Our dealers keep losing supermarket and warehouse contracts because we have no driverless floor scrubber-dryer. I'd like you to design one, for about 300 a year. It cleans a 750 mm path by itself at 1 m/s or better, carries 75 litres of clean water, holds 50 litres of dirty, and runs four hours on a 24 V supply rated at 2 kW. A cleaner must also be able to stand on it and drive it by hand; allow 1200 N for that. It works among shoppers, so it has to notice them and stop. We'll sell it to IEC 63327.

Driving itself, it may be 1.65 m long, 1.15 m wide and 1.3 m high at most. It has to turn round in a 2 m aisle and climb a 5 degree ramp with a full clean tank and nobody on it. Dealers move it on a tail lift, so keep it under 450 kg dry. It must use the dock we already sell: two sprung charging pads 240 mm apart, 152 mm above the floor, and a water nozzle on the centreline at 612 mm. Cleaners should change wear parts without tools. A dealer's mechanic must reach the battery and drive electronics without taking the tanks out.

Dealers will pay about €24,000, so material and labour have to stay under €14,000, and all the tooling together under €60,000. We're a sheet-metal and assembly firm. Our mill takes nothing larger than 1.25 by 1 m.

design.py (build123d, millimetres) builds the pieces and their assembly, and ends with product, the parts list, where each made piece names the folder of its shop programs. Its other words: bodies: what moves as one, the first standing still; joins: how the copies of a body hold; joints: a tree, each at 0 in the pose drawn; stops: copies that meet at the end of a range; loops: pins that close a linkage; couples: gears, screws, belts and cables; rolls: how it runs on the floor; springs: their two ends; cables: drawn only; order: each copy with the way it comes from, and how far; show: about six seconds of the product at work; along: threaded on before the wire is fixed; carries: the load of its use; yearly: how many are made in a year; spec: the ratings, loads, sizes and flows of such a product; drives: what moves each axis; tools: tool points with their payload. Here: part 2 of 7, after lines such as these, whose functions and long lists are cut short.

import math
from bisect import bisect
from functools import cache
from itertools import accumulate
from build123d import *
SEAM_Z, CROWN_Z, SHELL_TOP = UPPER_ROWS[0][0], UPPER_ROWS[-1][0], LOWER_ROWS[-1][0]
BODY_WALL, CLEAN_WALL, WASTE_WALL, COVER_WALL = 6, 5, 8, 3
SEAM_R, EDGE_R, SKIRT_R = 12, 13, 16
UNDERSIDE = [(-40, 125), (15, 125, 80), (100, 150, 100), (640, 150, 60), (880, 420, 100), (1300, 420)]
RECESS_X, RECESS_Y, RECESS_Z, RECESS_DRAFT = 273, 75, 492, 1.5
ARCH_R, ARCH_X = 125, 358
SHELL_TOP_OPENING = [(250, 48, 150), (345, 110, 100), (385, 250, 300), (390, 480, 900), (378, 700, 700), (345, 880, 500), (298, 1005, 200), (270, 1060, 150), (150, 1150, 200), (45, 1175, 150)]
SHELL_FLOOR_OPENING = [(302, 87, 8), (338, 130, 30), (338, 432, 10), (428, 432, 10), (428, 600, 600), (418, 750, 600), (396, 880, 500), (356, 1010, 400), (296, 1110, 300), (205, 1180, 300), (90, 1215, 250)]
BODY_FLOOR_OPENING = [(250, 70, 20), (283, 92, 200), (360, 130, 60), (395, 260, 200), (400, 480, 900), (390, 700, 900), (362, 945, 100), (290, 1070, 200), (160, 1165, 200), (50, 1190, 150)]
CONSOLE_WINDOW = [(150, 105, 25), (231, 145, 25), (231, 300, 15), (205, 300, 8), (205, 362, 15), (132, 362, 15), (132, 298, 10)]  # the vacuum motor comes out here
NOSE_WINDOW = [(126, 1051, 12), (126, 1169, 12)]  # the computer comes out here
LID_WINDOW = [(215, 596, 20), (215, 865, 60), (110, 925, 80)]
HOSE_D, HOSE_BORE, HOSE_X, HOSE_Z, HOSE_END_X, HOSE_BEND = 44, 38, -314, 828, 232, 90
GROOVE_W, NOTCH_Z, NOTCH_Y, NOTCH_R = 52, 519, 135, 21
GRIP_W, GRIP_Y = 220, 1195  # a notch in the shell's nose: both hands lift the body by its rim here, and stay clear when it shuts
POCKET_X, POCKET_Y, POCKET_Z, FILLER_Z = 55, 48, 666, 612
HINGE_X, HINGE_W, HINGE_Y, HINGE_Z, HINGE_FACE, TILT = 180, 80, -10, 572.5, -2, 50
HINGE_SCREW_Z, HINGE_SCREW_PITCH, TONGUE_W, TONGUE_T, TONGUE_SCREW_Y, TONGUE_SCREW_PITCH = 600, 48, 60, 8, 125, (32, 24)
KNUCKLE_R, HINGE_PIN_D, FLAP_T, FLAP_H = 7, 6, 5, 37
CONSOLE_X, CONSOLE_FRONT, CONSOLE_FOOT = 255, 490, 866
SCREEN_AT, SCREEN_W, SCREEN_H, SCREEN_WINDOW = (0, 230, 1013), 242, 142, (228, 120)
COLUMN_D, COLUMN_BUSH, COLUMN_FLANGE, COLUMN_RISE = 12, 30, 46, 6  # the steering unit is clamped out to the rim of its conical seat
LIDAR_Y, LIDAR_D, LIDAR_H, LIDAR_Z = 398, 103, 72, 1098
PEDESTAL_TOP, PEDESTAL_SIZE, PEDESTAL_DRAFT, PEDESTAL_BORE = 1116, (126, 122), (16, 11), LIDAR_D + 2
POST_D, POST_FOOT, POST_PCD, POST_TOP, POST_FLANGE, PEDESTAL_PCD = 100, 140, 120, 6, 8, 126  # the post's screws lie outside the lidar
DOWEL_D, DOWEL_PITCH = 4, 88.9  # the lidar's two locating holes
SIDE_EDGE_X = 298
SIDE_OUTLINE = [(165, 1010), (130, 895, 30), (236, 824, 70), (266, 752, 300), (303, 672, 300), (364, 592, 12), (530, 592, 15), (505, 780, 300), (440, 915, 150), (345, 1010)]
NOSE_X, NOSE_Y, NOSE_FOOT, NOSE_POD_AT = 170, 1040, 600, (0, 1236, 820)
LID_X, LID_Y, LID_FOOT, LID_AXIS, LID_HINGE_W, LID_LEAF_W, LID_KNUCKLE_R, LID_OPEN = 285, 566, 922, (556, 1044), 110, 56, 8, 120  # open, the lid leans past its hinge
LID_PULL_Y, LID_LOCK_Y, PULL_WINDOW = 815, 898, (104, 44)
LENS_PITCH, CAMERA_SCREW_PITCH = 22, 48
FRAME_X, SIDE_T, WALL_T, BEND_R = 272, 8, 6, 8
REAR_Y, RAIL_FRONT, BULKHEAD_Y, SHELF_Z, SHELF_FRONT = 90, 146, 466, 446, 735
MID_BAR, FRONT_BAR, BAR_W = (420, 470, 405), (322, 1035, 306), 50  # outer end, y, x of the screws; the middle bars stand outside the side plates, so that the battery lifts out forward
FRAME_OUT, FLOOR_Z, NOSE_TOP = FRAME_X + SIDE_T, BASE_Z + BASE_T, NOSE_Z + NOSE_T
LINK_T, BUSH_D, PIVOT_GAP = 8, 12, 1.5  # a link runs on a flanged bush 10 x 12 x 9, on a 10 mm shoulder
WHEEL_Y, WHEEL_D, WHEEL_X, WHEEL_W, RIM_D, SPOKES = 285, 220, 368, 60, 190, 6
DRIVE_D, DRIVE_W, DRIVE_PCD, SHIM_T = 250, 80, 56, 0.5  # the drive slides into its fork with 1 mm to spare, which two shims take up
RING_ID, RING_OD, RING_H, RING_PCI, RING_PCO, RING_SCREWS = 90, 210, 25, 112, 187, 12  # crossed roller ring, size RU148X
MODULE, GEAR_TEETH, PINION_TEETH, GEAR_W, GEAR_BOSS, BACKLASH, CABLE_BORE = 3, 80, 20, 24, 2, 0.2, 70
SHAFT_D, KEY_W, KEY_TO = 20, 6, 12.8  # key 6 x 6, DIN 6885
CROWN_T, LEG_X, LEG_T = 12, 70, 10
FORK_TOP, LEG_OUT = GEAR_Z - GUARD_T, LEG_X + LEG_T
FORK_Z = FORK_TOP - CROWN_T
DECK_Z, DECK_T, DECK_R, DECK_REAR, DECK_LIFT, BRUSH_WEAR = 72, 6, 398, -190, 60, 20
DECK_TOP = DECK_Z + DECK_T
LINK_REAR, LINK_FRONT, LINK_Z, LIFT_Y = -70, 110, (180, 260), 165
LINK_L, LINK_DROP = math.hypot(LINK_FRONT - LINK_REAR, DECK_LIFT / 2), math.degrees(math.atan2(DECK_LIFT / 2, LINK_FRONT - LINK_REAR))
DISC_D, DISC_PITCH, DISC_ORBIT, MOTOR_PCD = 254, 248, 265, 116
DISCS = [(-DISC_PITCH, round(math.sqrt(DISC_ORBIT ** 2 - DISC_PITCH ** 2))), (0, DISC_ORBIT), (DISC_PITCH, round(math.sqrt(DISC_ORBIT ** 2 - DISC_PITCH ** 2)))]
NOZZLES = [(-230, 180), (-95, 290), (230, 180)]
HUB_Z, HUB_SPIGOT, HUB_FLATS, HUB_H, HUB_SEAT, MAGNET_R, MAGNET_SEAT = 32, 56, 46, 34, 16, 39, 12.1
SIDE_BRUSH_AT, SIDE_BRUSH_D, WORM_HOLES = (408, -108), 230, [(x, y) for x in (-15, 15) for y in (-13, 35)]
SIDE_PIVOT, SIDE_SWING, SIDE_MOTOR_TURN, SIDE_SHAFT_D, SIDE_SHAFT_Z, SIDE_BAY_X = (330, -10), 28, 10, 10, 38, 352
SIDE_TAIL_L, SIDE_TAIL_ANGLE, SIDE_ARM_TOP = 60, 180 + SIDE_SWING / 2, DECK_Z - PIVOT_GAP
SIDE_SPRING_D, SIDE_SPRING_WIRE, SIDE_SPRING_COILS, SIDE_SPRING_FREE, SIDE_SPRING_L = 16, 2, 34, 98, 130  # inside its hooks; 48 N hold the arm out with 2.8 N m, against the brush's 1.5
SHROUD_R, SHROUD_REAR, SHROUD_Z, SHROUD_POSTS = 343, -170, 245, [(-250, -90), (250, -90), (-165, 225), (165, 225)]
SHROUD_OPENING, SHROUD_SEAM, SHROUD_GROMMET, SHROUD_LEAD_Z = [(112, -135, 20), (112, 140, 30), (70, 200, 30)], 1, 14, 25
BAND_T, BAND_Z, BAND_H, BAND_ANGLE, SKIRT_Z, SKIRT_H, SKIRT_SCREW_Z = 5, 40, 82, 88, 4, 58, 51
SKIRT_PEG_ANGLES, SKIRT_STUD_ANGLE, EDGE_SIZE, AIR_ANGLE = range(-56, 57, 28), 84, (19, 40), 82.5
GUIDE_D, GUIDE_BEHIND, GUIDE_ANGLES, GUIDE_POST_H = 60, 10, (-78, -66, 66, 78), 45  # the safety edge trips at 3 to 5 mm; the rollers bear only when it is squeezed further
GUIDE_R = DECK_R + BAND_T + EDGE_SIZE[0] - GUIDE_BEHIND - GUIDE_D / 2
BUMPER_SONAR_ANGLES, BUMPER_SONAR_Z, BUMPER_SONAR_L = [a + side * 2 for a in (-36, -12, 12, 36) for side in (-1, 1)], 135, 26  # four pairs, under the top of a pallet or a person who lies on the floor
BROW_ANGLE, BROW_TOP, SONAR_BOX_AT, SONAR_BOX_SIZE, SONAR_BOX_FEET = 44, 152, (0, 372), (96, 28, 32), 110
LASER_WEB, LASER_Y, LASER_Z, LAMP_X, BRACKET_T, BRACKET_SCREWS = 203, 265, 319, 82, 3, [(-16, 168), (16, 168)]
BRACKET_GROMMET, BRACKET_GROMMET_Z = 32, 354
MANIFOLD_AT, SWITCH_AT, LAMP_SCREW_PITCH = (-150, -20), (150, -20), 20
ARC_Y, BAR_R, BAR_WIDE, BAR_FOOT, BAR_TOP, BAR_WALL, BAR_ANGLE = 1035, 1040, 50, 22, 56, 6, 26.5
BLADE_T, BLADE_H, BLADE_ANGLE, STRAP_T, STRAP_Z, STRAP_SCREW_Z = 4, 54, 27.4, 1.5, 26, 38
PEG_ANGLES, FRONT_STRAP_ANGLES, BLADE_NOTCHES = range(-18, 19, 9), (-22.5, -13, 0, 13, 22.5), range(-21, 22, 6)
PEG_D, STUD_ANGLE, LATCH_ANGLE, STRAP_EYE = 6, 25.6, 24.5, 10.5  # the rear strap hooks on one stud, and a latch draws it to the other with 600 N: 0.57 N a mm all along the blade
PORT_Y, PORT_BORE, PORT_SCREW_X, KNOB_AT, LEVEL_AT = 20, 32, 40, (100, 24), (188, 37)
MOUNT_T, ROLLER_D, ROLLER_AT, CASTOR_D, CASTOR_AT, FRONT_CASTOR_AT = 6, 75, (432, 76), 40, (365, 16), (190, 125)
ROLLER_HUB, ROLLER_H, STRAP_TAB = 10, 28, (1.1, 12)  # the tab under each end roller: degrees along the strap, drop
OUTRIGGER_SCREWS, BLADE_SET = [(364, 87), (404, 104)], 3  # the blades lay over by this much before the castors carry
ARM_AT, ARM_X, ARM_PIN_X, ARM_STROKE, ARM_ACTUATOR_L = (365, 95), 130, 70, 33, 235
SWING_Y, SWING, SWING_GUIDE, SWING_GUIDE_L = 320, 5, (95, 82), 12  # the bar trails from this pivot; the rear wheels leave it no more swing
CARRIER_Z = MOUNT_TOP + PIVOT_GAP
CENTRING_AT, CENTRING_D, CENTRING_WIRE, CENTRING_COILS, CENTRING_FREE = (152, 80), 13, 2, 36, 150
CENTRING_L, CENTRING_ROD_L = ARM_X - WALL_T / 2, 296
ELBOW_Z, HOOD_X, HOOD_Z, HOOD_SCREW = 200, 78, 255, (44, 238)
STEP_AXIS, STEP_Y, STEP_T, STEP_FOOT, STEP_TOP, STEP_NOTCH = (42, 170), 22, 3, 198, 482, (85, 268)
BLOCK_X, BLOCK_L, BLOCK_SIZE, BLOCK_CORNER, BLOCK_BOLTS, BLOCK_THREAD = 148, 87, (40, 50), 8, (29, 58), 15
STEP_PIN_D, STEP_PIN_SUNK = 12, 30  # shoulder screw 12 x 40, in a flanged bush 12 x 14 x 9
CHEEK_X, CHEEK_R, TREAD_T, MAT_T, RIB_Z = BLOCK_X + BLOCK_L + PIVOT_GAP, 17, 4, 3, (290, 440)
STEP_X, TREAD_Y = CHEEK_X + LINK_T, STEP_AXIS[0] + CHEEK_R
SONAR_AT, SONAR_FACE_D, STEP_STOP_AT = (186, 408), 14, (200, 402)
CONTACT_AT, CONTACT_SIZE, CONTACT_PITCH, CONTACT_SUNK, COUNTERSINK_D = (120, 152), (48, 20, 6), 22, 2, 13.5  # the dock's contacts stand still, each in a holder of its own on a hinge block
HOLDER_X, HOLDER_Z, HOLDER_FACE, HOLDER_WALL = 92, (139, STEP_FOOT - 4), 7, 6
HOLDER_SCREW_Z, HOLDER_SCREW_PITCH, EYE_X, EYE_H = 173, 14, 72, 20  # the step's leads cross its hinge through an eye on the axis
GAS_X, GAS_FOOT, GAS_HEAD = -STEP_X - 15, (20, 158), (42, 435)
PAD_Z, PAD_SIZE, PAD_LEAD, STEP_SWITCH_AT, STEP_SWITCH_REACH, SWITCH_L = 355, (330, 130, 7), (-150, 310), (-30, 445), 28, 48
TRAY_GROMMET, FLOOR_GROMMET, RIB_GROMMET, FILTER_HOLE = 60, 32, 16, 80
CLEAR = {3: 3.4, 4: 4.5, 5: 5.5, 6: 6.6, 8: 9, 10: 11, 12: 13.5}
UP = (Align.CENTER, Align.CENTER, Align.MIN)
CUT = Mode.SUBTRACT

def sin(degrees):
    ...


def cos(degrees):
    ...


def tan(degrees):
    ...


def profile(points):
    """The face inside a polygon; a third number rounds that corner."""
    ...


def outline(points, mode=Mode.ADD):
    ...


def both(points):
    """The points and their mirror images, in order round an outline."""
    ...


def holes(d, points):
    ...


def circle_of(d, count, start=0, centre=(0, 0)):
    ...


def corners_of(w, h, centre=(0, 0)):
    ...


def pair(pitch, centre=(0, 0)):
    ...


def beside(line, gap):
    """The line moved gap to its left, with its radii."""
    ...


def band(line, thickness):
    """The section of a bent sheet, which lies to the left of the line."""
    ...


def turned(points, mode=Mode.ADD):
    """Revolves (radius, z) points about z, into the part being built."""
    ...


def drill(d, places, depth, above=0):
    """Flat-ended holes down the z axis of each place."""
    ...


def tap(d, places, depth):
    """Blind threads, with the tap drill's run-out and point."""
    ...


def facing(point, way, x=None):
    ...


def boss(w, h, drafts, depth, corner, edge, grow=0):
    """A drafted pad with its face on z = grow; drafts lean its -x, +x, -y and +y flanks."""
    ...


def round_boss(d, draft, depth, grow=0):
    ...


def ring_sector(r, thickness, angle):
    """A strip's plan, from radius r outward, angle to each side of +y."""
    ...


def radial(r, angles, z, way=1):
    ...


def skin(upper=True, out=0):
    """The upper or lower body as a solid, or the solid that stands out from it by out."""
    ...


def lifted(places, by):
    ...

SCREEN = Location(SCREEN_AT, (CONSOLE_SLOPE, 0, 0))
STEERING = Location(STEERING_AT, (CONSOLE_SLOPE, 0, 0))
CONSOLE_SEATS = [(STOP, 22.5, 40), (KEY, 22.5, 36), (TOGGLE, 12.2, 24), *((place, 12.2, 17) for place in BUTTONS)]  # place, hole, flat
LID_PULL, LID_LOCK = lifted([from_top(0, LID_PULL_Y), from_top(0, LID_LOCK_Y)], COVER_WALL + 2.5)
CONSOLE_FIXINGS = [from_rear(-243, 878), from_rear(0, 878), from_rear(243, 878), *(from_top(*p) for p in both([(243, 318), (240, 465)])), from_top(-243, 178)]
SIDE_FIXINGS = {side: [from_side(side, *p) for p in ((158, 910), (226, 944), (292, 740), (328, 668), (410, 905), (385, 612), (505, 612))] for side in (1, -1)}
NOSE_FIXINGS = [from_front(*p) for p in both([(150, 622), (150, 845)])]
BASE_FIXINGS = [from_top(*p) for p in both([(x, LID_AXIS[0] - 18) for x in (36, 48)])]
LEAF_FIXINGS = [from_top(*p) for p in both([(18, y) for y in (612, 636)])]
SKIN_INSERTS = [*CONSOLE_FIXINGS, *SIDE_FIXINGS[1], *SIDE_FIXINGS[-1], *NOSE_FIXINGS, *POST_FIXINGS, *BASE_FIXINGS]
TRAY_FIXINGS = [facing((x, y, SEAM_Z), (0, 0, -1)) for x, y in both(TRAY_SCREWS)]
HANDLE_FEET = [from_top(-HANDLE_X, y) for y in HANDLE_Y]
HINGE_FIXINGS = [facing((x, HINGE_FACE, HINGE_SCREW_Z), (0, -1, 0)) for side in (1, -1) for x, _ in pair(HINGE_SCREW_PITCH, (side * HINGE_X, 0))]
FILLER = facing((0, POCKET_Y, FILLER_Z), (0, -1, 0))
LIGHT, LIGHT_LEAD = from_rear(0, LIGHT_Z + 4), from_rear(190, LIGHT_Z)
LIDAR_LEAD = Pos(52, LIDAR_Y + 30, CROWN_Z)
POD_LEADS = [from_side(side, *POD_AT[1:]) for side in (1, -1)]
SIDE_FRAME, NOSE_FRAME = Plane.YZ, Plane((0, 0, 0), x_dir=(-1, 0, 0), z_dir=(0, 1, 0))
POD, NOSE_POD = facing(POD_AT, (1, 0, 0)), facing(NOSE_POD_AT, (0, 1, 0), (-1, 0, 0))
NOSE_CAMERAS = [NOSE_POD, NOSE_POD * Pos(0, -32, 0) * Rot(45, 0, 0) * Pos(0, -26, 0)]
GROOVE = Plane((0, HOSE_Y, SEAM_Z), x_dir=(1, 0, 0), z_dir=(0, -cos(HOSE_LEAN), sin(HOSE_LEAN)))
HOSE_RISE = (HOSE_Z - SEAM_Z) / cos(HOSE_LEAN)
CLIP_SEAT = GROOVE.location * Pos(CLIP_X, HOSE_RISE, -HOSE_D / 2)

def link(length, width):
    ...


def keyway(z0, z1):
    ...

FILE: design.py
def make_fork_crown():
    with BuildPart() as plate:
        with BuildSketch():
            outline(both([(LEG_OUT + 8, -94, 10), (LEG_OUT + 8, 62, 10), (32, 145, 30), (32, LIFT_Y + 22, 8)]))
            holes(CABLE_BORE, [(0, 0)])
            holes(8, circle_of(RING_PCI, RING_SCREWS, 180 / RING_SCREWS))
            holes(6, BRACKET_SCREWS)
        extrude(amount=CROWN_T)
    return plate.part


def make_fork_leg():
    axle = (0, DRIVE_D / 2)
    with BuildPart() as leg:
        with BuildSketch():
            outline([(-88, FORK_Z), (-88, 185, 20), (-45, 82, 30), (45, 82, 30), (55, 150, 60), (55, FORK_Z)])
            holes(CLEAR[10], circle_of(DRIVE_PCD, 4, 45, axle))
            holes(22, [axle])
            holes(8, [(LINK_REAR, z + DECK_LIFT / 2) for z in LINK_Z])
        extrude(amount=LEG_T)
    return leg.part


def make_stator_shim():
    with BuildPart() as shim:
        with BuildSketch():
            Circle(DRIVE_PCD / 2 + 11)
            holes(CLEAR[10], circle_of(DRIVE_PCD, 4, 45))
        extrude(amount=SHIM_T)
    return shim.part


def make_lift_link():
    with BuildPart() as bar:
        add(link(LINK_L, 30))
        drill(BUSH_D, [Pos(LINK_L, 0, LINK_T)], LINK_T)
    return bar.part


LAMPS, LASER_FIXINGS = pair(2 * LAMP_X, (0, LASER_Y)), pair(40, (0, LASER_Y))
LAMP_FIXINGS = [p for lamp in LAMPS for p in pair(LAMP_SCREW_PITCH, lamp)]


def make_laser_bracket():
    web = LASER_WEB
    with BuildPart() as bracket:
        with BuildSketch(Plane.YZ):
            outline(band([(LIFT_Y - 12, FORK_TOP), (web, FORK_TOP, 4), (web, LASER_Z - BRACKET_T, 4 + BRACKET_T), (LASER_Y + 42, LASER_Z - BRACKET_T)], BRACKET_T))
        extrude(amount=115, both=True)
        with BuildSketch(Plane.XY.offset(LASER_Z - 20)):
            outline(both([(45, LIFT_Y - 12, 6), (45, web + 24, 8), (112, web + 36, 8), (112, LASER_Y + 22, 10), (45, LASER_Y + 42, 10)]))
        extrude(amount=120, mode=Mode.INTERSECT)
        drill(CLEAR[6], [Pos(x, y, FORK_TOP + BRACKET_T) for x, y in BRACKET_SCREWS], BRACKET_T)
        drill(CLEAR[4], [Pos(x, y, LASER_Z) for x, y in LASER_FIXINGS + LAMP_FIXINGS], BRACKET_T)
        drill(BRACKET_GROMMET, [facing((0, web, BRACKET_GROMMET_Z), (0, -1, 0))], BRACKET_T)
    return bracket.part


# ---------------------------------------------------------------- brush deck

MOTOR_FIXINGS = [p for disc in DISCS for p in circle_of(MOTOR_PCD, 4, 45, disc)]
SIDE_MOTOR_AT = Pos(*SIDE_BRUSH_AT) * Rot(0, 0, SIDE_MOTOR_TURN)
WORM_FIXINGS = [tuple((SIDE_MOTOR_AT * Pos(x, y)).position)[:2] for x, y in WORM_HOLES]
DECK_UNIT_FIXINGS = pair(56, MANIFOLD_AT) + pair(56, SWITCH_AT) + pair(SONAR_BOX_FEET, SONAR_BOX_AT)
SIDE_TAIL = (SIDE_PIVOT[0] + SIDE_TAIL_L * cos(SIDE_TAIL_ANGLE), SIDE_PIVOT[1] + SIDE_TAIL_L * sin(SIDE_TAIL_ANGLE))
SIDE_ANCHOR = (SIDE_TAIL[0], SIDE_TAIL[1] - SIDE_SPRING_L + 10)
GUIDES = [(GUIDE_R * sin(a), GUIDE_R * cos(a)) for a in GUIDE_ANGLES]


def make_deck_plate():
    (x, y), slot = SIDE_PIVOT, 10.4
    reach = SIDE_SWING / 2 - math.degrees((slot - 10) / 2 / SIDE_TAIL_L)
    with BuildPart() as plate:
        with BuildSketch():
            Circle(DECK_R)
            outline(both([(330, DECK_REAR, 40), (DECK_R + 30, 0), (DECK_R + 30, DECK_R + 30)]), Mode.INTERSECT)
            outline([(DECK_R + 30, 8), (SIDE_BAY_X, 8, 10), (SIDE_BAY_X, -95, 320), (SIDE_BAY_X - 115 * tan(30), -210), (DECK_R + 30, -210)], CUT)  # the side brush's motor swings in here
            outline(both([(50, -138, 15), (102, -100, 15), (102, 72, 10), (50, 72, 10), (50, 138, 15)]), CUT)
            holes(60.3, DISCS)
            holes(6, MOTOR_FIXINGS)
            holes(10, NOZZLES)
            holes(8, [SIDE_PIVOT, SIDE_ANCHOR])
            SlotArc(Edge.make_three_point_arc(*((x - SIDE_TAIL_L * cos(a), y + SIDE_TAIL_L * sin(a)) for a in (-reach, 0, reach))), slot, mode=CUT)  # its ends stop the side arm
            holes(5, DECK_UNIT_FIXINGS)
        extrude(amount=DECK_T)
    return plate.part


def make_side_arm():
    with BuildPart() as arm:
        with BuildSketch():
            for end in (SIDE_BRUSH_AT, SIDE_TAIL):
                SlotCenterPoint((Vector(SIDE_PIVOT) + Vector(end)) / 2, end, 30)
            with Locations(SIDE_PIVOT):
                Circle(18)
            with Locations(SIDE_MOTOR_AT * Pos(0, 11)):
                RectangleRounded(46, 68, 8)
            holes(BUSH_D, [SIDE_PIVOT])
            holes(8, [SIDE_TAIL])
            holes(16, [SIDE_BRUSH_AT])
            holes(CLEAR[4], WORM_FIXINGS)
        extrude(amount=LINK_T)
    return arm.part


def make_side_spring():
    r, wire = SIDE_SPRING_D / 2, SIDE_SPRING_WIRE
    hook = (SIDE_SPRING_FREE - (SIDE_SPRING_COILS + 1) * wire) / 2
    with BuildPart() as spring:
        add(ring(SIDE_SPRING_D - 2 * wire, SIDE_SPRING_D, hook, SIDE_SPRING_L - hook))
        with BuildSketch(Plane.XZ):
            for end, way in ((0, 1), (SIDE_SPRING_L, -1)):
                outline(band([(-r, end + way * (hook + 1)), (-r, end - way * wire, r - 0.1), (r, end - way * wire, r - 0.1), (r, end + way * (hook - wire))], way * wire))  # hooks
        extrude(amount=wire / 2, both=True)
    return spring.part


def make_deck_tower():
    with BuildPart() as tower:
        with BuildSketch():
            outline([(LINK_FRONT - 28, DECK_TOP), (LINK_FRONT + 45, DECK_TOP), (LINK_FRONT + 18, LINK_Z[0], 60), (LINK_FRONT + 18, LINK_Z[1] + 16, 15), (LINK_FRONT - 18, LINK_Z[1] + 16, 15)])
            holes(8, [(LINK_FRONT, z) for z in LINK_Z])
        extrude(amount=LEG_T)
    return tower.part


def post(d, length, thread):
    with BuildPart() as bar:
        Cylinder(d / 2, length, align=UP)
        tap(thread, [Pos(0, 0, length)], 2 * thread)
    return bar.part


def make_shroud_post():
    return post(16, SHROUD_Z - DECK_TOP, 6)


def make_guide_post():
    return post(18, GUIDE_POST_H, 8)


def curved_strip(r, thickness, angle, height, hole, angles, hole_z):
    with BuildPart() as strip:
        with BuildSketch():
            add(ring_sector(r, thickness, angle))
        extrude(amount=height)
        drill(hole, radial(r + thickness, angles, hole_z), thickness + 1, 1)
    return strip.part


def make_bumper_band():
    face = DECK_R + BAND_T
    with BuildPart() as strip:
        for angle, height in ((BAND_ANGLE, BAND_H), (BROW_ANGLE, BROW_TOP - BAND_Z)):
            with BuildSketch():
                add(ring_sector(DECK_R, BAND_T, angle))
            extrude(amount=height)
        fillet(strip.edges().filter_by(GeomType.LINE).group_by(Axis.Z)[-1], 15)
        drill(PEG_D, radial(face, SKIRT_PEG_ANGLES, SKIRT_SCREW_Z - BAND_Z), BAND_T + 1, 1)
        drill(5, radial(face, (-SKIRT_STUD_ANGLE, SKIRT_STUD_ANGLE), SKIRT_SCREW_Z - BAND_Z), BAND_T + 1, 1)
        drill(18, radial(face, BUMPER_SONAR_ANGLES, BUMPER_SONAR_Z - BAND_Z), BAND_T + 1, 1)
        drill(8, radial(face, [AIR_ANGLE], DECK_TOP + SHROUD_LEAD_Z - BAND_Z), BAND_T + 1, 1)  # the way of the safety edge's air hose
    return strip.part


SKIRT_FACE = DECK_R + BAND_T + 3
SKIRT_STRAP_TURN = (BAND_ANGLE - 1 - SKIRT_STUD_ANGLE + (STUD_ANGLE - LATCH_ANGLE) * (BAR_R + BLADE_T + STRAP_T) / (SKIRT_FACE + STRAP_T)) / 2  # the strap stops short at the latch's end


def make_splash_skirt():
    """It hangs on pegs; its end holes are open above, and slip onto the studs under their heads."""
    with BuildPart() as skirt:
        add(curved_strip(DECK_R + BAND_T, 3, BAND_ANGLE - 1, SKIRT_H, CLEAR[6], (-SKIRT_STUD_ANGLE, *SKIRT_PEG_ANGLES, SKIRT_STUD_ANGLE), SKIRT_SCREW_Z - SKIRT_Z))
        with Locations(*(Rot(0, 0, a) * Pos(0, DECK_R + BAND_T, SKIRT_SCREW_Z - SKIRT_Z) for a in (-SKIRT_STUD_ANGLE, SKIRT_STUD_ANGLE))):
            Box(PEG_D + 0.2, 20, SKIRT_H, align=UP, mode=CUT)
    return skirt.part


def make_skirt_strap():
    eye_at = SKIRT_STUD_ANGLE - SKIRT_STRAP_TURN - math.degrees((STRAP_EYE - PEG_D) / 2 / SKIRT_FACE)
    return curved_strip(SKIRT_FACE, STRAP_T, BAND_ANGLE - 1 - SKIRT_STRAP_TURN, 20, STRAP_EYE, [eye_at], 10)


def hub_blank():
    with BuildPart() as blank:
        turned([(15, 0), (HUB_SPIGOT / 2 - 1, 0), (HUB_SPIGOT / 2, 1), (HUB_SPIGOT / 2, HUB_SEAT), (50, HUB_SEAT), (50, HUB_SEAT + 8), (22, HUB_SEAT + 8), (22, HUB_H),
                (SHAFT_D / 2 + 0.5, HUB_H), (SHAFT_D / 2, HUB_H - 0.5), (SHAFT_D / 2, 12), (15, 12)])
    return blank.part


def make_brush_hub():
    with BuildPart() as hub:
        add(hub_blank())
        with Locations(*pair(HUB_FLATS + 10)):
            Box(10, HUB_SPIGOT, HUB_SEAT, align=UP, mode=CUT)
        drill(MAGNET_SEAT, [facing((x, y, HUB_SEAT), (0, 0, -1)) for x, y in pair(2 * MAGNET_R)], 3)
        keyway(12, HUB_H)
    return hub.part


def roller(d):
    return revolved([(5.1, 0), (11, 0), (11, ROLLER_HUB), (d / 2, ROLLER_HUB, 5), (d / 2, ROLLER_H, 5), (5.1, ROLLER_H)])


def make_guide_roller():
    return roller(GUIDE_D)


def make_end_roller():
    return roller(ROLLER_D)


def shroud_form(grow=0):
    height = SHROUD_Z - DECK_TOP + grow
    with BuildPart() as form:
        turned([(0, -6), (SHROUD_R + grow + 6 * tan(4), -6), (SHROUD_R + grow - height * tan(4), height), (0, height)])
        split(bisect_by=Plane((0, SHROUD_REAR - grow, 0), z_dir=(0, cos(4), -sin(4))))
        fillet([e for e in form.edges() if e.bounding_box().size.Z > 1 and abs(e.center().Y - SHROUD_REAR) < 30], 60 + grow)
        fillet(form.faces().sort_by(Axis.Z)[-1].edges(), 25 + grow)
    return form.part


SHROUD_TOP = SHROUD_Z - DECK_TOP + COVER_WALL
SHROUD_LEADS = [Rot(0, 0, -a) * facing((0, SHROUD_R + COVER_WALL - SHROUD_LEAD_Z * tan(4), SHROUD_LEAD_Z), (0, cos(4), sin(4))) for a in (AIR_ANGLE, 86.5, -6)]  # air hose, side brush, sonars
SHROUD_HOLES = {side: [(8, [Pos(x, y, SHROUD_TOP) for x, y in SHROUD_POSTS if x * side > 0]), (SHROUD_GROMMET, [p for p in SHROUD_LEADS if p.position.X * side > 0])] for side in (1, -1)}


def shroud_half(side):
    """The shroud parts in the middle, so that it comes off with the head in place."""
    with BuildPart() as shroud:
        add(shroud_form(COVER_WALL))
        add(shroud_form(), mode=CUT)
        split(bisect_by=Plane.XY.offset(2))
        with BuildSketch(Plane.XY.offset(SHROUD_TOP)):
            outline(both(SHROUD_OPENING))
        extrude(amount=-COVER_WALL, mode=CUT)
        split(bisect_by=Plane((side * SHROUD_SEAM / 2, 0, 0), z_dir=(side, 0, 0)))
        for d, places in SHROUD_HOLES[side]:
            drill(d, places, COVER_WALL + 2, 2)
    return shroud.part


def make_right_shroud():
    return shroud_half(1)


def make_left_shroud():
    return shroud_half(-1)


# ---------------------------------------------------------------- squeegee

BAR_IN = BAR_R - BAR_WIDE
BAR_SECTION = [(BAR_IN, BAR_FOOT), (BAR_IN + BAR_WALL, BAR_FOOT), (BAR_IN + BAR_WALL, BAR_TOP - 10), (BAR_R - BAR_WALL, BAR_TOP - 10), (BAR_R - BAR_WALL, BAR_FOOT), (BAR_R, BAR_FOOT), (BAR_R, BAR_TOP), (BAR_IN, BAR_TOP)]
ARC = Location((0, ARC_Y, 0), (0, 0, 180))  # the bar, blades and straps are built about their arcs' centre
PORT_FIXINGS = pair(2 * PORT_SCREW_X, (0, PORT_Y))


def make_squeegee_bar():
    top = lambda points: [Pos(-x, ARC_Y - y, BAR_TOP) for x, y in points]
    with BuildPart() as bar:
        with BuildSketch(Plane.XZ.rotated((0, 0, 90 - BAR_ANGLE))):
            outline(BAR_SECTION)
        revolve(axis=Axis.Z, revolution_arc=2 * BAR_ANGLE)
        drill(PORT_BORE, top([(0, PORT_Y)]), 11)
        drill(8, top(both([KNOB_AT])), 11)
        drill(6, top(both(OUTRIGGER_SCREWS)), 11)
        drill(5, top(PORT_FIXINGS), 11)
        drill(PEG_D, radial(BAR_R, PEG_ANGLES, STRAP_SCREW_Z), BAR_WALL + 1, 1)
        drill(5, radial(BAR_R, (-STUD_ANGLE, STUD_ANGLE), STRAP_SCREW_Z) + radial(BAR_IN, FRONT_STRAP_ANGLES, STRAP_SCREW_Z, -1), BAR_WALL + 1, 1)
    return bar.part


def make_rear_blade():
    return curved_strip(BAR_R, BLADE_T, BLADE_ANGLE, BLADE_H, CLEAR[6], (-STUD_ANGLE, *PEG_ANGLES, STUD_ANGLE), STRAP_SCREW_Z)


def make_front_blade():
    with BuildPart() as blade:
        add(curved_strip(BAR_IN - BLADE_T, BLADE_T, BLADE_ANGLE, BLADE_H, CLEAR[6], FRONT_STRAP_ANGLES, STRAP_SCREW_Z))
        with Locations(*(Rot(0, 0, a) * Pos(0, BAR_IN, 0) for a in BLADE_NOTCHES)):
            Box(6, 20, 10, align=UP, mode=CUT)  # water passes here
    return blade.part


STRAP_R, STRAP_TURN = BAR_R + BLADE_T, (BAR_ANGLE - LATCH_ANGLE) / 2  # the rear strap stops short at the latch's end


def make_rear_strap():
    """Its eye passes over the stud's head, and is drawn under it. A tab backs each end of the blade."""
    eye_at, (span, drop) = STUD_ANGLE - STRAP_TURN - math.degrees((STRAP_EYE - PEG_D) / 2 / STRAP_R), STRAP_TAB
    with BuildPart() as strap:
        add(curved_strip(STRAP_R, STRAP_T, BAR_ANGLE - STRAP_TURN, BLADE_H - STRAP_Z + drop, STRAP_EYE, [eye_at], STRAP_SCREW_Z - STRAP_Z + drop))
        for middle, half in ((0, LATCH_ANGLE - span), (BAR_ANGLE, BAR_ANGLE - LATCH_ANGLE)):
            with BuildSketch(Plane.XY.rotated((0, 0, STRAP_TURN - middle))):
                add(ring_sector(STRAP_R - 1, STRAP_T + 2, half))
            extrude(amount=drop, mode=CUT)
    return strap.part


def band_latch(face, stud):
    """Shut, with its lever past centre and its loop on the stud; one solid"""
    bend = (STRAP_R + STRAP_T) / face  # the angles are those on the squeegee's rear strap
    with BuildPart() as latch:
        for start, end, out, thickness, height in ((-3.3, -1.2, 0, 1, 18), (-2.2, -1.4, 1, 5, 11), (-3.7, -1.4, 6, 1.5, 14),
                                                   (-2.1, -0.7, 2.5, 1.5, 16), (-0.8, -0.7, -1, 5, 16), (-0.8, 0.45, -1.1, 1.5, 16)):  # base, pivot, lever, and the cranked loop
            with BuildSketch(Plane.XY.rotated((0, 0, stud + bend * (start + end) / 2))):
                add(ring_sector(face + out, thickness, bend * (end - start) / 2))
            extrude(amount=height / 2, both=True)
        drill(STRAP_EYE, radial(face, [math.degrees((STRAP_EYE - PEG_D) / 2 / face) - stud], 0), 2, 1)
    return latch.part


def make_strap_latch():
    return band_latch(STRAP_R + STRAP_T, STUD_ANGLE)


def make_front_strap():
    return curved_strip(BAR_IN - BLADE_T - STRAP_T, STRAP_T, BAR_ANGLE, BLADE_H - STRAP_Z, CLEAR[6], FRONT_STRAP_ANGLES, STRAP_SCREW_Z - STRAP_Z)


def make_end_plug():
    with BuildPart() as plug:
        with BuildSketch():
            with Locations((0, (BAR_TOP - 10) / 2 + 0.5)):
                Rectangle(BAR_WIDE - 2 * BAR_WALL, BAR_TOP - 11)
        extrude(amount=6)
    return plug.part


def make_outrigger():
    (cx, cy), (rx, ry) = CASTOR_AT, ROLLER_AT
    with BuildPart() as plate:
        with BuildSketch():
            outline([(cx - 17, cy - 17, 15), (cx + 17, cy - 17, 15), (cx + 20, 52, 10), (rx + 18, ry - 16, 12), (rx + 8, 130, 10), (cx - 17, 96, 10)])
            holes(8, [CASTOR_AT, ROLLER_AT])
            holes(CLEAR[6], OUTRIGGER_SCREWS)
        extrude(amount=SIDE_T)
    return plate.part


def make_mount_plate():
    (kx, ky), (cx, cy) = KNOB_AT, FRONT_CASTOR_AT
    with BuildPart() as plate:
        with BuildSketch():
            outline(both([(58, 52, 8), (58, ky - 14, 5), (kx + 26, ky - 14, 8), (ARM_X + 24, 66, 15), (cx + 18, cy - 22, 12), (cx + 18, cy + 20, 12), (70, cy + 30, 30), (22, SWING_Y + 20, 18)]))
            holes(8, [(0, SWING_Y), *both([SWING_GUIDE, FRONT_CASTOR_AT])])
            with Locations(*both([(kx, ky - 10)])):
                SlotCenterToCenter(20, CLEAR[8], 90, mode=CUT)  # open to the rear: a bar that catches pulls out from under its knobs
        extrude(amount=MOUNT_T)
    return plate.part


def make_carrier_plate():
    gx, gy = SWING_GUIDE[0], SWING_GUIDE[1] - SWING_Y
    orbit, slot = math.hypot(gx, gy), 10.4
    reach = SWING - math.degrees((slot - 10) / 2 / orbit)
    with BuildPart() as plate:
        with BuildSketch():
            outline(both([(ARM_X, 60, 4), (ARM_X, 180, 10), (50, 200, 30), (20, SWING_Y + 20, 16)]))
            holes(BUSH_D, [(0, SWING_Y)])
            for x in (gx, -gx):
                middle = math.degrees(math.atan2(gy, x))
                SlotArc(Edge.make_three_point_arc(*((orbit * cos(middle + a), SWING_Y + orbit * sin(middle + a)) for a in (-reach, 0, reach))), slot, mode=CUT)
            with Locations((0, CENTRING_AT[0])):
                RectangleRounded(52, 42, 5, mode=CUT)  # the centring lug swings here
        extrude(amount=LINK_T)
    return plate.part


def make_squeegee_arm():
    y, z = ARM_AT
    with BuildPart() as arm:
        with BuildSketch():
            outline([(72, CARRIER_Z), (165, CARRIER_Z, 30), (y + 15, z - 17, 14), (y + 15, z + 16, 14), (150, CARRIER_Z + 29, 100), (72, CARRIER_Z + 16, 6)])
            holes(CLEAR[6], [CENTRING_AT])
            holes(BUSH_D, [ARM_AT])
        extrude(amount=LINK_T)
    return arm.part


def make_centring_spring():
    return ring(CENTRING_D - 2 * CENTRING_WIRE, CENTRING_D, 0, CENTRING_L)


def make_suction_port():
    with BuildPart() as port:
        with BuildSketch():
            RectangleRounded(104, 46, 12)
            holes(CLEAR[5], pair(2 * PORT_SCREW_X))
        extrude(amount=14)
        fillet(port.faces().sort_by(Axis.Z)[-1].outer_wire().edges(), 3)
        turned([(0, 14), (HOSE_BORE / 2, 14), (HOSE_BORE / 2, 36), (HOSE_BORE / 2 - 1, 40), (0, 40)])  # takes 38 mm hose
        drill(PORT_BORE, [Pos(0, 0, 40)], 40)
        drill(10, [Pos(x, y, 14) for x, y in pair(2 * PORT_SCREW_X)], 6)
    return port.part


def make_hose_hood():
    with BuildPart() as hood:
        with BuildSketch(Plane.YZ):
            outline(band([(RECESS_Y, HOOD_SCREW[1] - 11), (RECESS_Y, HOOD_Z, 7), (-5, HOOD_Z, 36), (-5, 180)], 3))
        extrude(amount=HOOD_X, both=True)
        drill(CLEAR[5], [facing((x, RECESS_Y, z), (0, 1, 0)) for x, z in both([HOOD_SCREW])], 3)
    return hood.part


# ---------------------------------------------------------------- step

HOLDER_TAPS, HOLDER_THREAD = [facing((-BLOCK_L / 2, y, HOLDER_SCREW_Z - FLOOR_Z), (-1, 0, 0)) for y, _ in pair(HOLDER_SCREW_PITCH)], 12


def make_hinge_block():
    depth, height = BLOCK_SIZE
    with BuildPart() as block:
        with BuildSketch(Plane.YZ.offset(-BLOCK_L / 2)):
            with Locations((0, height / 2)):
                RectangleRounded(depth, height, BLOCK_CORNER)
        extrude(amount=BLOCK_L)
        pivot = facing((BLOCK_L / 2, 0, STEP_AXIS[1] - FLOOR_Z), (1, 0, 0))
        drill(STEP_PIN_D, [pivot], STEP_PIN_SUNK)
        tap(10, lifted([pivot], -STEP_PIN_SUNK), 18)
        tap(12, [facing((x, 0, 0), (0, 0, -1)) for x, _ in pair(BLOCK_BOLTS[1] - BLOCK_BOLTS[0])], BLOCK_THREAD)
        tap(5, HOLDER_TAPS, HOLDER_THREAD)
    return block.part


def make_right_contact_holder():
    """It insulates the contact, keys it in a pocket and roofs its terminal; it is open below, to drain."""
    (foot, top), (x, z), (w, h, _) = HOLDER_Z, CONTACT_AT, CONTACT_SIZE
    inside, front, sill = STEP_Y + HOLDER_FACE, STEP_Y + BLOCK_SIZE[0], HOLDER_SCREW_Z - EYE_H / 2
    with BuildPart() as holder:
        with BuildSketch(Plane.YZ.offset(HOLDER_X)):
            outline([(STEP_Y, foot), (front, foot, 4), (front, top, 4), (STEP_Y, top, 4)])
        extrude(amount=BLOCK_X - HOLDER_X)
        with BuildSketch(Plane.YZ.offset(HOLDER_X)):
            outline([(inside, foot), (front, foot), (front, sill), (front - 4, sill), (front - 4, top - 4, 2), (inside, top - 4, 2)])
        extrude(amount=BLOCK_X - HOLDER_WALL - HOLDER_X, mode=CUT)
        with BuildSketch(Plane.XY.offset(sill)):
            outline([(HOLDER_X, front), (EYE_X, front, 6), (EYE_X, STEP_Y + 3, 2), (EYE_X + HOLDER_WALL, STEP_Y + 3, 2), (EYE_X + HOLDER_WALL, front - 4, 2), (HOLDER_X, front - 4)])
        extrude(amount=EYE_H)
        with BuildSketch(Plane.YZ.offset(EYE_X)):
            with Locations((STEP_AXIS[0], HOLDER_SCREW_Z)):
                SlotCenterToCenter(HOLDER_SCREW_PITCH, 12)  # the leads' eye, and the driver's way
        extrude(amount=HOLDER_WALL, mode=CUT)
        with BuildSketch(Plane.XZ.offset(-STEP_Y)):
            with Locations((x, z)):
                Rectangle(w + 0.6, h + 0.6)
        extrude(amount=-CONTACT_SUNK, mode=CUT)
        for d, (at, _) in zip((13, CLEAR[6]), pair(CONTACT_PITCH, CONTACT_AT)):  # the terminal's nut passes through, so that no plastic lies in its joint
            drill(d, [facing((at, inside, z), (0, 1, 0))], HOLDER_FACE)
        drill(CLEAR[5], [facing((BLOCK_X, y, HOLDER_SCREW_Z), (1, 0, 0)) for y, _ in pair(HOLDER_SCREW_PITCH, STEP_AXIS)], HOLDER_WALL)
    return holder.part


def make_left_contact_holder():
    return mirrored(make_right_contact_holder())


def make_dock_contact():
    with BuildPart() as contact:
        Box(*CONTACT_SIZE, align=UP)
        with Locations(*((x, y, CONTACT_SIZE[2]) for x, y in pair(CONTACT_PITCH))):
            CounterSinkHole(CLEAR[6] / 2, COUNTERSINK_D / 2, counter_sink_angle=90)
    return contact.part


def make_step_panel():
    (x, z), rest = STEP_NOTCH, STEP_AXIS[1] + BLOCK_SIZE[0] / 2  # folded down, this edge bears on the hinge blocks
    with BuildPart() as panel:
        with BuildSketch():
            outline(both([(x, z, 18), (x, STEP_FOOT, 4), (BLOCK_X + 2, STEP_FOOT, 2), (BLOCK_X + 2, rest, 1.5), (STEP_X, rest), (STEP_X, STEP_TOP, 28)]))
            holes(424, [(0, STEP_TOP + 188)])  # finger scoop
            holes(22, both([SONAR_AT]))
        extrude(amount=STEP_T)
    return panel.part


def make_step_cheek():
    y, z = STEP_AXIS
    with BuildPart() as cheek:
        with BuildSketch():
            outline([(y - CHEEK_R, z - CHEEK_R, CHEEK_R), (y + CHEEK_R, z - CHEEK_R, CHEEK_R), (y + CHEEK_R, 454), (y - CHEEK_R, 454)])
            holes(STEP_PIN_D + 2, [STEP_AXIS])
            holes(6, [GAS_HEAD])
        extrude(amount=LINK_T)
    return cheek.part


def make_step_rib():
    with BuildPart() as rib:
        with BuildSketch():
            Rectangle(2 * CHEEK_X, 2 * CHEEK_R)
            holes(RIB_GROMMET, pair(2 * SONAR_AT[0]))
        extrude(amount=TREAD_T)
    return rib.part


def tread(thickness, inset):
    x, z = STEP_NOTCH
    with BuildPart() as plate:
        with BuildSketch():
            outline(both([(x + inset, z + inset, 18), (x + inset, 215 + inset, 5), (STEP_X - 3 - inset, 215 + inset, 5), (STEP_X - 3 - inset, 470 - inset, 15)]))
        extrude(amount=thickness)
    return plate.part


def make_step_tread():
    with BuildPart() as plate:
        add(tread(TREAD_T, 0))
        drill(12, [Pos(*PAD_LEAD, TREAD_T)], TREAD_T)
    return plate.part


def make_step_mat():
    with BuildPart() as mat:
        add(tread(MAT_T, 5))
        with BuildSketch():
            with Locations((0, PAD_Z)):
                RectangleRounded(PAD_SIZE[0] + 2, PAD_SIZE[1] + 2, 6)
        extrude(amount=MAT_T, mode=CUT)
    return mat.part


# ---------------------------------------------------------------- lower shell

def blended_cut(form, cutter, radius, above=0):
    """Cuts into the part being built, and rounds the edges that this leaves above that height."""
    before = form.part
    add(cutter, mode=CUT)
    fillet([e for e in new_edges(before, cutter, combined=form.part) if (e @ 0.5).Z > above + 0.1], radius)


def recess_outline(side, top, corner):
    return both([(RECESS_X + side + (RECESS_Z - 60) * tan(RECESS_DRAFT), 60), (RECESS_X + side, RECESS_Z + top, corner)])


def shell_form(wall=0):
    """The lower shell as a solid, or the room that lies wall inside it."""
    with BuildPart() as recess:
        with BuildSketch(Plane.XZ.offset(-RECESS_Y - wall)):
            outline(recess_outline(wall, wall, 25 + wall))
        extrude(amount=120)
        fillet([e for e in recess.faces().sort_by(Axis.Y)[-1].edges() if e.center().Z > 70], 6 + wall)
    with BuildPart() as arch:
        turned([(0, ARCH_X - wall), (ARCH_R + wall, ARCH_X - wall, 8 + wall), (ARCH_R + wall, 470), (0, 470)])
    with BuildPart() as form:
        with BuildSketch(Plane.YZ):
            outline([*beside(UNDERSIDE, wall), (UNDERSIDE[-1][0], SHELL_TOP - wall), (UNDERSIDE[0][0], SHELL_TOP - wall)])
        extrude(amount=480, both=True)
        add(skin(False, -wall), mode=Mode.INTERSECT)
        fillet([e for e in max(form.faces(), key=lambda f: f.area).edges() if e.bounding_box().max.Z < SHELL_TOP - 50], SKIRT_R - wall)
        fillet(form.faces().sort_by(Axis.Z)[-1].edges(), SEAM_R - wall)
        for cutter in (*(Pos(0, WHEEL_Y, WHEEL_D / 2) * Rot(0, side * 90, 0) * Rot(0, 0, 90 - side * 90) * arch.part for side in (1, -1)), recess.part):
            blended_cut(form, cutter, EDGE_R - wall)
    return form.part

SHELL_FIXINGS = [Pos(x, y, SHELL_TOP) for x, y in both([(bar[2], bar[1]) for bar in (MID_BAR, FRONT_BAR)])]
SHELL_REAR_HOLES = [(d, [facing((x, RECESS_Y, z), (0, -1, 0)) for x, z in points]) for d, points in ((50, [(0, ELBOW_Z)]), (12, both([STEP_STOP_AT])), (22, [STEP_SWITCH_AT]), (CLEAR[5], both([HOOD_SCREW])))]


def make_lower_shell():
    with BuildPart() as shell:
        add(shell_form())
        add(shell_form(BODY_WALL), mode=CUT)
        with BuildSketch(Plane.XY.offset(SHELL_TOP + 1)):
            outline(both(SHELL_TOP_OPENING))
        extrude(amount=-BODY_WALL - 2, mode=CUT)
        with BuildSketch(Plane.XY.offset(100)):
            outline(both(SHELL_FLOOR_OPENING))
        extrude(amount=400, mode=CUT)
        with BuildSketch(Plane.XZ.offset(-NOTCH_Y)):
            with Locations((HOSE_X, NOTCH_Z + 50)):
                RectangleRounded(GROOVE_W, 100, NOTCH_R)  # the drain hose's way
        extrude(amount=NOTCH_Y + 20, mode=CUT)
        with BuildSketch(Plane.XY.offset(NOTCH_Z)):
            with Locations((0, GRIP_Y + 30)):
                RectangleRounded(GRIP_W, 60, 5)
        extrude(amount=60, mode=CUT)
        drill(7, SHELL_FIXINGS, BODY_WALL + 1)
        for d, places in SHELL_REAR_HOLES:
            drill(d, places, BODY_WALL + 1)
    return shell.part


# ---------------------------------------------------------------- upper body and its covers

def body_form(wall=0):
    """The upper body as a solid, or the room that lies wall inside it."""
    path, half = [(HOSE_X, -60), (HOSE_X, HOSE_RISE, HOSE_BEND), (HOSE_END_X + 8 + wall, HOSE_RISE)], GROOVE_W / 2 + wall
    outer, inner = beside(path, half), beside(path, -half)
    with BuildPart() as groove:
        with BuildSketch(GROOVE.offset(-HOSE_D / 2 - wall)):
            outline([*outer[:2], (*outer[2][:2], 18 + wall), (*inner[2][:2], 18 + wall), *inner[1::-1]])
        extrude(amount=90, dir=(0, -1, 0))
        fillet([e for e in groove.faces().sort_by(Axis.Y)[-1].edges() if e.center().Z > SEAM_Z - 50], 10 + wall)
    with BuildPart() as form:
        add(skin(True, -wall))
        split(bisect_by=Plane.XY.offset(SEAM_Z + wall))
        blended_cut(form, groove.part, EDGE_R - wall, SEAM_Z + wall)
        blended_cut(form, facing((0, POCKET_Y, POCKET_Z - 80), (0, 1, 0)) * boss(2 * POCKET_X, 160, (4,) * 4, 70, 10, 10, wall), EDGE_R - wall, SEAM_Z + wall)
        fillet(form.faces().sort_by(Axis.Z)[0].edges(), SEAM_R - wall)
        add([facing((side * HINGE_X, HINGE_FACE, HINGE_SCREW_Z - 3), (0, -1, 0)) * boss(HINGE_W + 4, 33, (62, 62, 5, 65), 30, EDGE_R, EDGE_R, -wall) for side in (1, -1)])
    return form.part


BODY_HOLES = [(5, SKIN_INSERTS), (6, [*TRAY_FIXINGS, CLIP_SEAT]), (7.5, HINGE_FIXINGS), (CLEAR[6], HANDLE_FEET), (30.5, [FILLER]), (16, [LIDAR_LEAD, *POD_LEADS]), (8, [LIGHT_LEAD])]


def make_upper_body():
    with BuildPart() as body:
        add(body_form())
        add(body_form(BODY_WALL), mode=CUT)
        with BuildSketch(Plane.XY.offset(SEAM_Z - 1)):
            outline(both(BODY_FLOOR_OPENING))
        extrude(amount=BODY_WALL + 2, mode=CUT)
        with BuildSketch(Plane.XY.offset(900)):
            outline(both(CONSOLE_WINDOW))
            outline(both(LID_WINDOW))
        extrude(amount=150, mode=CUT)
        with BuildSketch(Plane.XY.offset(720)):
            outline(both(NOSE_WINDOW))
        extrude(amount=200, mode=CUT)
        for d, places in BODY_HOLES:
            drill(d, places, BODY_WALL + 2, 2)
    return body.part


FLAP_FACE = HINGE_FACE - HINGE_Y  # the hinge's pieces are built about its pin
KNUCKLE_L, KNUCKLE_BORE = HINGE_W - 2 * SIDE_T - 0.6, 6.8  # clears the spring pin where it is free


def make_hinge_tongue():
    with BuildPart() as tongue:
        with BuildSketch():
            outline(both([(KNUCKLE_L / 2 - 1, KNUCKLE_R), (KNUCKLE_L / 2 - 1, FLAP_FACE + 0.8), (HINGE_W / 2, FLAP_FACE + 0.8), (HINGE_W / 2, 20), (TONGUE_W / 2, 32), (TONGUE_W / 2, RAIL_FRONT - HINGE_Y, 4)]))
            holes(CLEAR[6], corners_of(*TONGUE_SCREW_PITCH, (0, TONGUE_SCREW_Y - HINGE_Y)))
        extrude(amount=TONGUE_T)
    return tongue.part


def make_hinge_knuckle():
    with BuildPart() as knuckle:
        turned([(KNUCKLE_BORE / 2, 0), (KNUCKLE_R, 0), (KNUCKLE_R, KNUCKLE_L), (KNUCKLE_BORE / 2, KNUCKLE_L)])
    return knuckle.part


def make_hinge_flap():
    with BuildPart() as flap:
        with BuildSketch():
            outline(both([(HINGE_W / 2, KNUCKLE_R), (HINGE_W / 2, FLAP_H, 5)]))
            holes(CLEAR[6], pair(HINGE_SCREW_PITCH, (0, HINGE_SCREW_Z - HINGE_Z)))
        extrude(amount=FLAP_T)
    return flap.part


def make_flap_eye():
    heel = lambda y, z: (y * cos(TILT) + z * sin(TILT), z * cos(TILT) - y * sin(TILT))  # meets the tongue when the body is tilted
    back = FLAP_FACE - FLAP_T
    with BuildPart() as eye:
        with BuildSketch():
            Circle(KNUCKLE_R)
            outline([(-KNUCKLE_R, 0), (KNUCKLE_R, 0), (KNUCKLE_R, KNUCKLE_R), (back, KNUCKLE_R), (back, 17), (0, 17, 2)])
            outline([heel(0, -TONGUE_T / 2), heel(10.6, -TONGUE_T / 2), heel(8, -KNUCKLE_R - 1), heel(0, 0.5 - KNUCKLE_R)])
            holes(HINGE_PIN_D, [(0, 0)])
        extrude(amount=SIDE_T)
    return eye.part


def formed(form, limits):
    """A formed sheet: what lies between the form and the same form grown by the wall, inside limits."""
    with BuildPart() as sheet:
        add(form(COVER_WALL) & limits)
        add(form(0), mode=CUT)
    return sheet.part


def block(x0, x1, y0, y1, z0, z1):
    return Solid.make_box(x1 - x0, y1 - y0, z1 - z0, Plane((x0, y0, z0)))


@cache
def console_form(grow):
    seats = [SCREEN * Pos(0, 0, -COVER_WALL) * boss(SCREEN_W + 10, SCREEN_H + 10, (25,) * 4, 30, 10, 4, grow), STEERING * Pos(0, 0, -COVER_WALL) * round_boss(48, 22, 45, grow)]
    seats += [place * Pos(0, 0, -COVER_WALL) * round_boss(flat + 2, 50, 5, grow) for place, _, flat in CONSOLE_SEATS]
    return skin(True, grow).fuse(*seats)


CONSOLE_HOLES = [(6, CONSOLE_FIXINGS), (8, [LIGHT_LEAD]), (COLUMN_BUSH + 0.5, lifted([STEERING], -COVER_WALL)), *((d, lifted([place], -COVER_WALL)) for place, d, _ in CONSOLE_SEATS)]


def screen_window():
    return Pos(0, SCREEN_AT[1] + 1) * profile([(x, y, 6) for x, y in both([(SCREEN_WINDOW[0] / 2, -SCREEN_WINDOW[1] / 2), (SCREEN_WINDOW[0] / 2, SCREEN_WINDOW[1] / 2)])])


def post_window():
    """The console lifts off over the lidar, which stays on the body with its calibration."""
    return Pos(0, LIDAR_Y) * Face(Wire.make_circle(POST_FOOT / 2 + 1.5))


@cache
def console_blank():
    return formed(console_form, block(-CONSOLE_X, CONSOLE_X, 0, CONSOLE_FRONT, CONSOLE_FOOT, 1100))


def make_console():
    with BuildPart() as console:
        add(console_blank())
        for window in (screen_window(), post_window()):
            extrude(Pos(0, 0, 950) * window, 120, mode=CUT)
        for d, places in CONSOLE_HOLES:
            drill(d, places, 2, COVER_WALL + 2)
    return console.part


PEDESTAL_H = PEDESTAL_TOP - CROWN_Z - 2 * COVER_WALL
PEDESTAL_HOLES = [(CLEAR[4], [Pos(x, y, PEDESTAL_H + COVER_WALL) for x, y in circle_of(PEDESTAL_PCD, 2, 135)])]


def pedestal_form(grow):
    (w, h), (side, end) = PEDESTAL_SIZE, PEDESTAL_DRAFT
    return Pos(0, 0, PEDESTAL_H) * boss(w - 4, h - 4, (side, side, end, end), 90, 22, 4, grow)


def pedestal_blank():
    return formed(pedestal_form, block(-150, 150, -150, 150, 0.5, 150))  # it stands on its standoffs, just clear of the console


def make_lidar_pedestal():
    with BuildPart() as pedestal:
        add(pedestal_blank())
        drill(PEDESTAL_BORE, [Pos(0, 0, PEDESTAL_TOP - CROWN_Z)], 10)
        drill(*PEDESTAL_HOLES[0], COVER_WALL)
    return pedestal.part


POST_H, STANDOFF_L = LIDAR_Z - CROWN_Z, PEDESTAL_TOP - COVER_WALL - CROWN_Z - POST_FLANGE


def lidar_post_blank():
    r, bore = POST_D / 2, POST_D / 2 - 12
    return revolved([(bore, 0), (POST_FOOT / 2, 0), (POST_FOOT / 2, POST_FLANGE), (r, POST_FLANGE, 1), (r, POST_H), (CLEAR[6] / 2, POST_H), (CLEAR[6] / 2, POST_H - POST_TOP), (bore, POST_H - POST_TOP)])  # for a 1/4-20 screw


def make_lidar_post():
    with BuildPart() as post:
        add(lidar_post_blank())
        drill(CLEAR[4], [Pos(x, y, POST_FLANGE) for x, y in circle_of(POST_PCD, 4)], POST_FLANGE)
        drill(4, [Pos(x, y, POST_FLANGE) for x, y in circle_of(PEDESTAL_PCD, 2, 135)], POST_FLANGE)
        drill(14, [Pos(0, -LIDAR_Y, POST_FLANGE - CROWN_Z) * LIDAR_LEAD], POST_FLANGE)
        add([Pos(x, 0, POST_H) * revolved([(0, 0), (DOWEL_D / 2, 0), (DOWEL_D / 2, -2 * DOWEL_D), (0, -2.3 * DOWEL_D)]) for x, _ in pair(DOWEL_PITCH)], mode=CUT)
    return post.part


def camera_holes(places):
    return [(d, [place * Pos(x, 0, 0) for place in places for x, _ in pair(pitch)]) for d, pitch in ((12, LENS_PITCH), (CLEAR[3], CAMERA_SCREW_PITCH))]


def seen_from(frame, groups):
    return [(d, [frame.location.inverse() * place for place in places]) for d, places in groups]


@cache
def side_cover_form(grow):
    return SIDE_FRAME.to_local_coords(skin(True, grow).fuse(POD * boss(84, 80, (15, 20, 55, 20), 120, 12, 12, grow)))


SIDE_COVER_HOLES = seen_from(SIDE_FRAME, [(6, SIDE_FIXINGS[1]), *camera_holes([POD])])


def make_right_cover():
    with BuildPart() as cover:
        add(formed(side_cover_form, Solid.extrude(Pos(0, 0, SIDE_EDGE_X) * profile(SIDE_OUTLINE), (0, 0, 160))))
        for d, places in SIDE_COVER_HOLES:
            drill(d, places, 2, COVER_WALL + 2)
    return cover.part


def mirrored(part):
    with BuildPart() as image:
        add(part.mirror(Plane.YZ))
    return image.part


def make_left_cover():
    return mirrored(make_right_cover())


@cache
def nose_form(grow):
    return NOSE_FRAME.to_local_coords(skin(True, grow).fuse(NOSE_POD * boss(150, 64, (12, 12, 45, 5), 190, 12, 12, grow) & block(-200, 200, 1000, 1300, 700, 950)))


NOSE_HOLES = seen_from(NOSE_FRAME, [(6, NOSE_FIXINGS), *camera_holes(NOSE_CAMERAS)])


def make_nose_cover():
    with BuildPart() as cover:
        add(formed(nose_form, block(-NOSE_X, NOSE_X, NOSE_FOOT, 950, NOSE_Y, 1300)))
        for d, places in NOSE_HOLES:
            drill(d, places, 2, COVER_WALL + 2)
    return cover.part


@cache
def lid_form(grow):
    return skin(True, grow).fuse(LID_PULL * Pos(0, 0, -COVER_WALL) * boss(128, 68, (50,) * 4, 10, 10, 4, grow), LID_LOCK * Pos(0, 0, -COVER_WALL) * round_boss(36, 50, 5, grow))


LID_HOLES = [(CLEAR[4], LEAF_FIXINGS), (19.5, lifted([LID_LOCK], -COVER_WALL))]


def pull_window():
    return Pos(0, LID_PULL.position.Y - 0.5) * profile([(x, y, 6) for x, y in both([(PULL_WINDOW[0] / 2, -PULL_WINDOW[1] / 2), (PULL_WINDOW[0] / 2, PULL_WINDOW[1] / 2)])])


@cache
def lid_blank():
    return formed(lid_form, block(-LID_X, LID_X, LID_Y, 1100, LID_FOOT, 1100))


def make_tank_lid():
    with BuildPart() as lid:
        add(lid_blank())
        extrude(Pos(0, 0, LID_FOOT) * pull_window(), 120, mode=CUT)
        for d, places in LID_HOLES:
            drill(d, places, 2, COVER_WALL + 2)
    return lid.part


LID_HINGE = Pos(0, *LID_AXIS)
LID_PIN = facing((LID_HINGE_W / 2, 0, 0), (1, 0, 0))


def make_lid_hinge_base():
    local, r = LID_HINGE.inverse(), LID_KNUCKLE_R
    with BuildPart() as base:
        with BuildSketch(Plane.YZ):
            outline([(-58, 0, 2), (-r, 0), (-r, r, r - 1), (r, r, r), (r, -20), (-58, -20)])
        extrude(amount=LID_HINGE_W / 2, both=True)
        with Locations((0, 10 - r - 0.5, 0)):
            Box(LID_LEAF_W + 0.8, 20, 70, mode=CUT)
        add(local * skin(), mode=CUT)
        drill(CLEAR[6], [LID_PIN], LID_HINGE_W)
        drill(CLEAR[4], [local * p for p in BASE_FIXINGS], 2, 5)
        drill(8, [local * p for p in lifted(BASE_FIXINGS, 25)], 21)
    return base.part
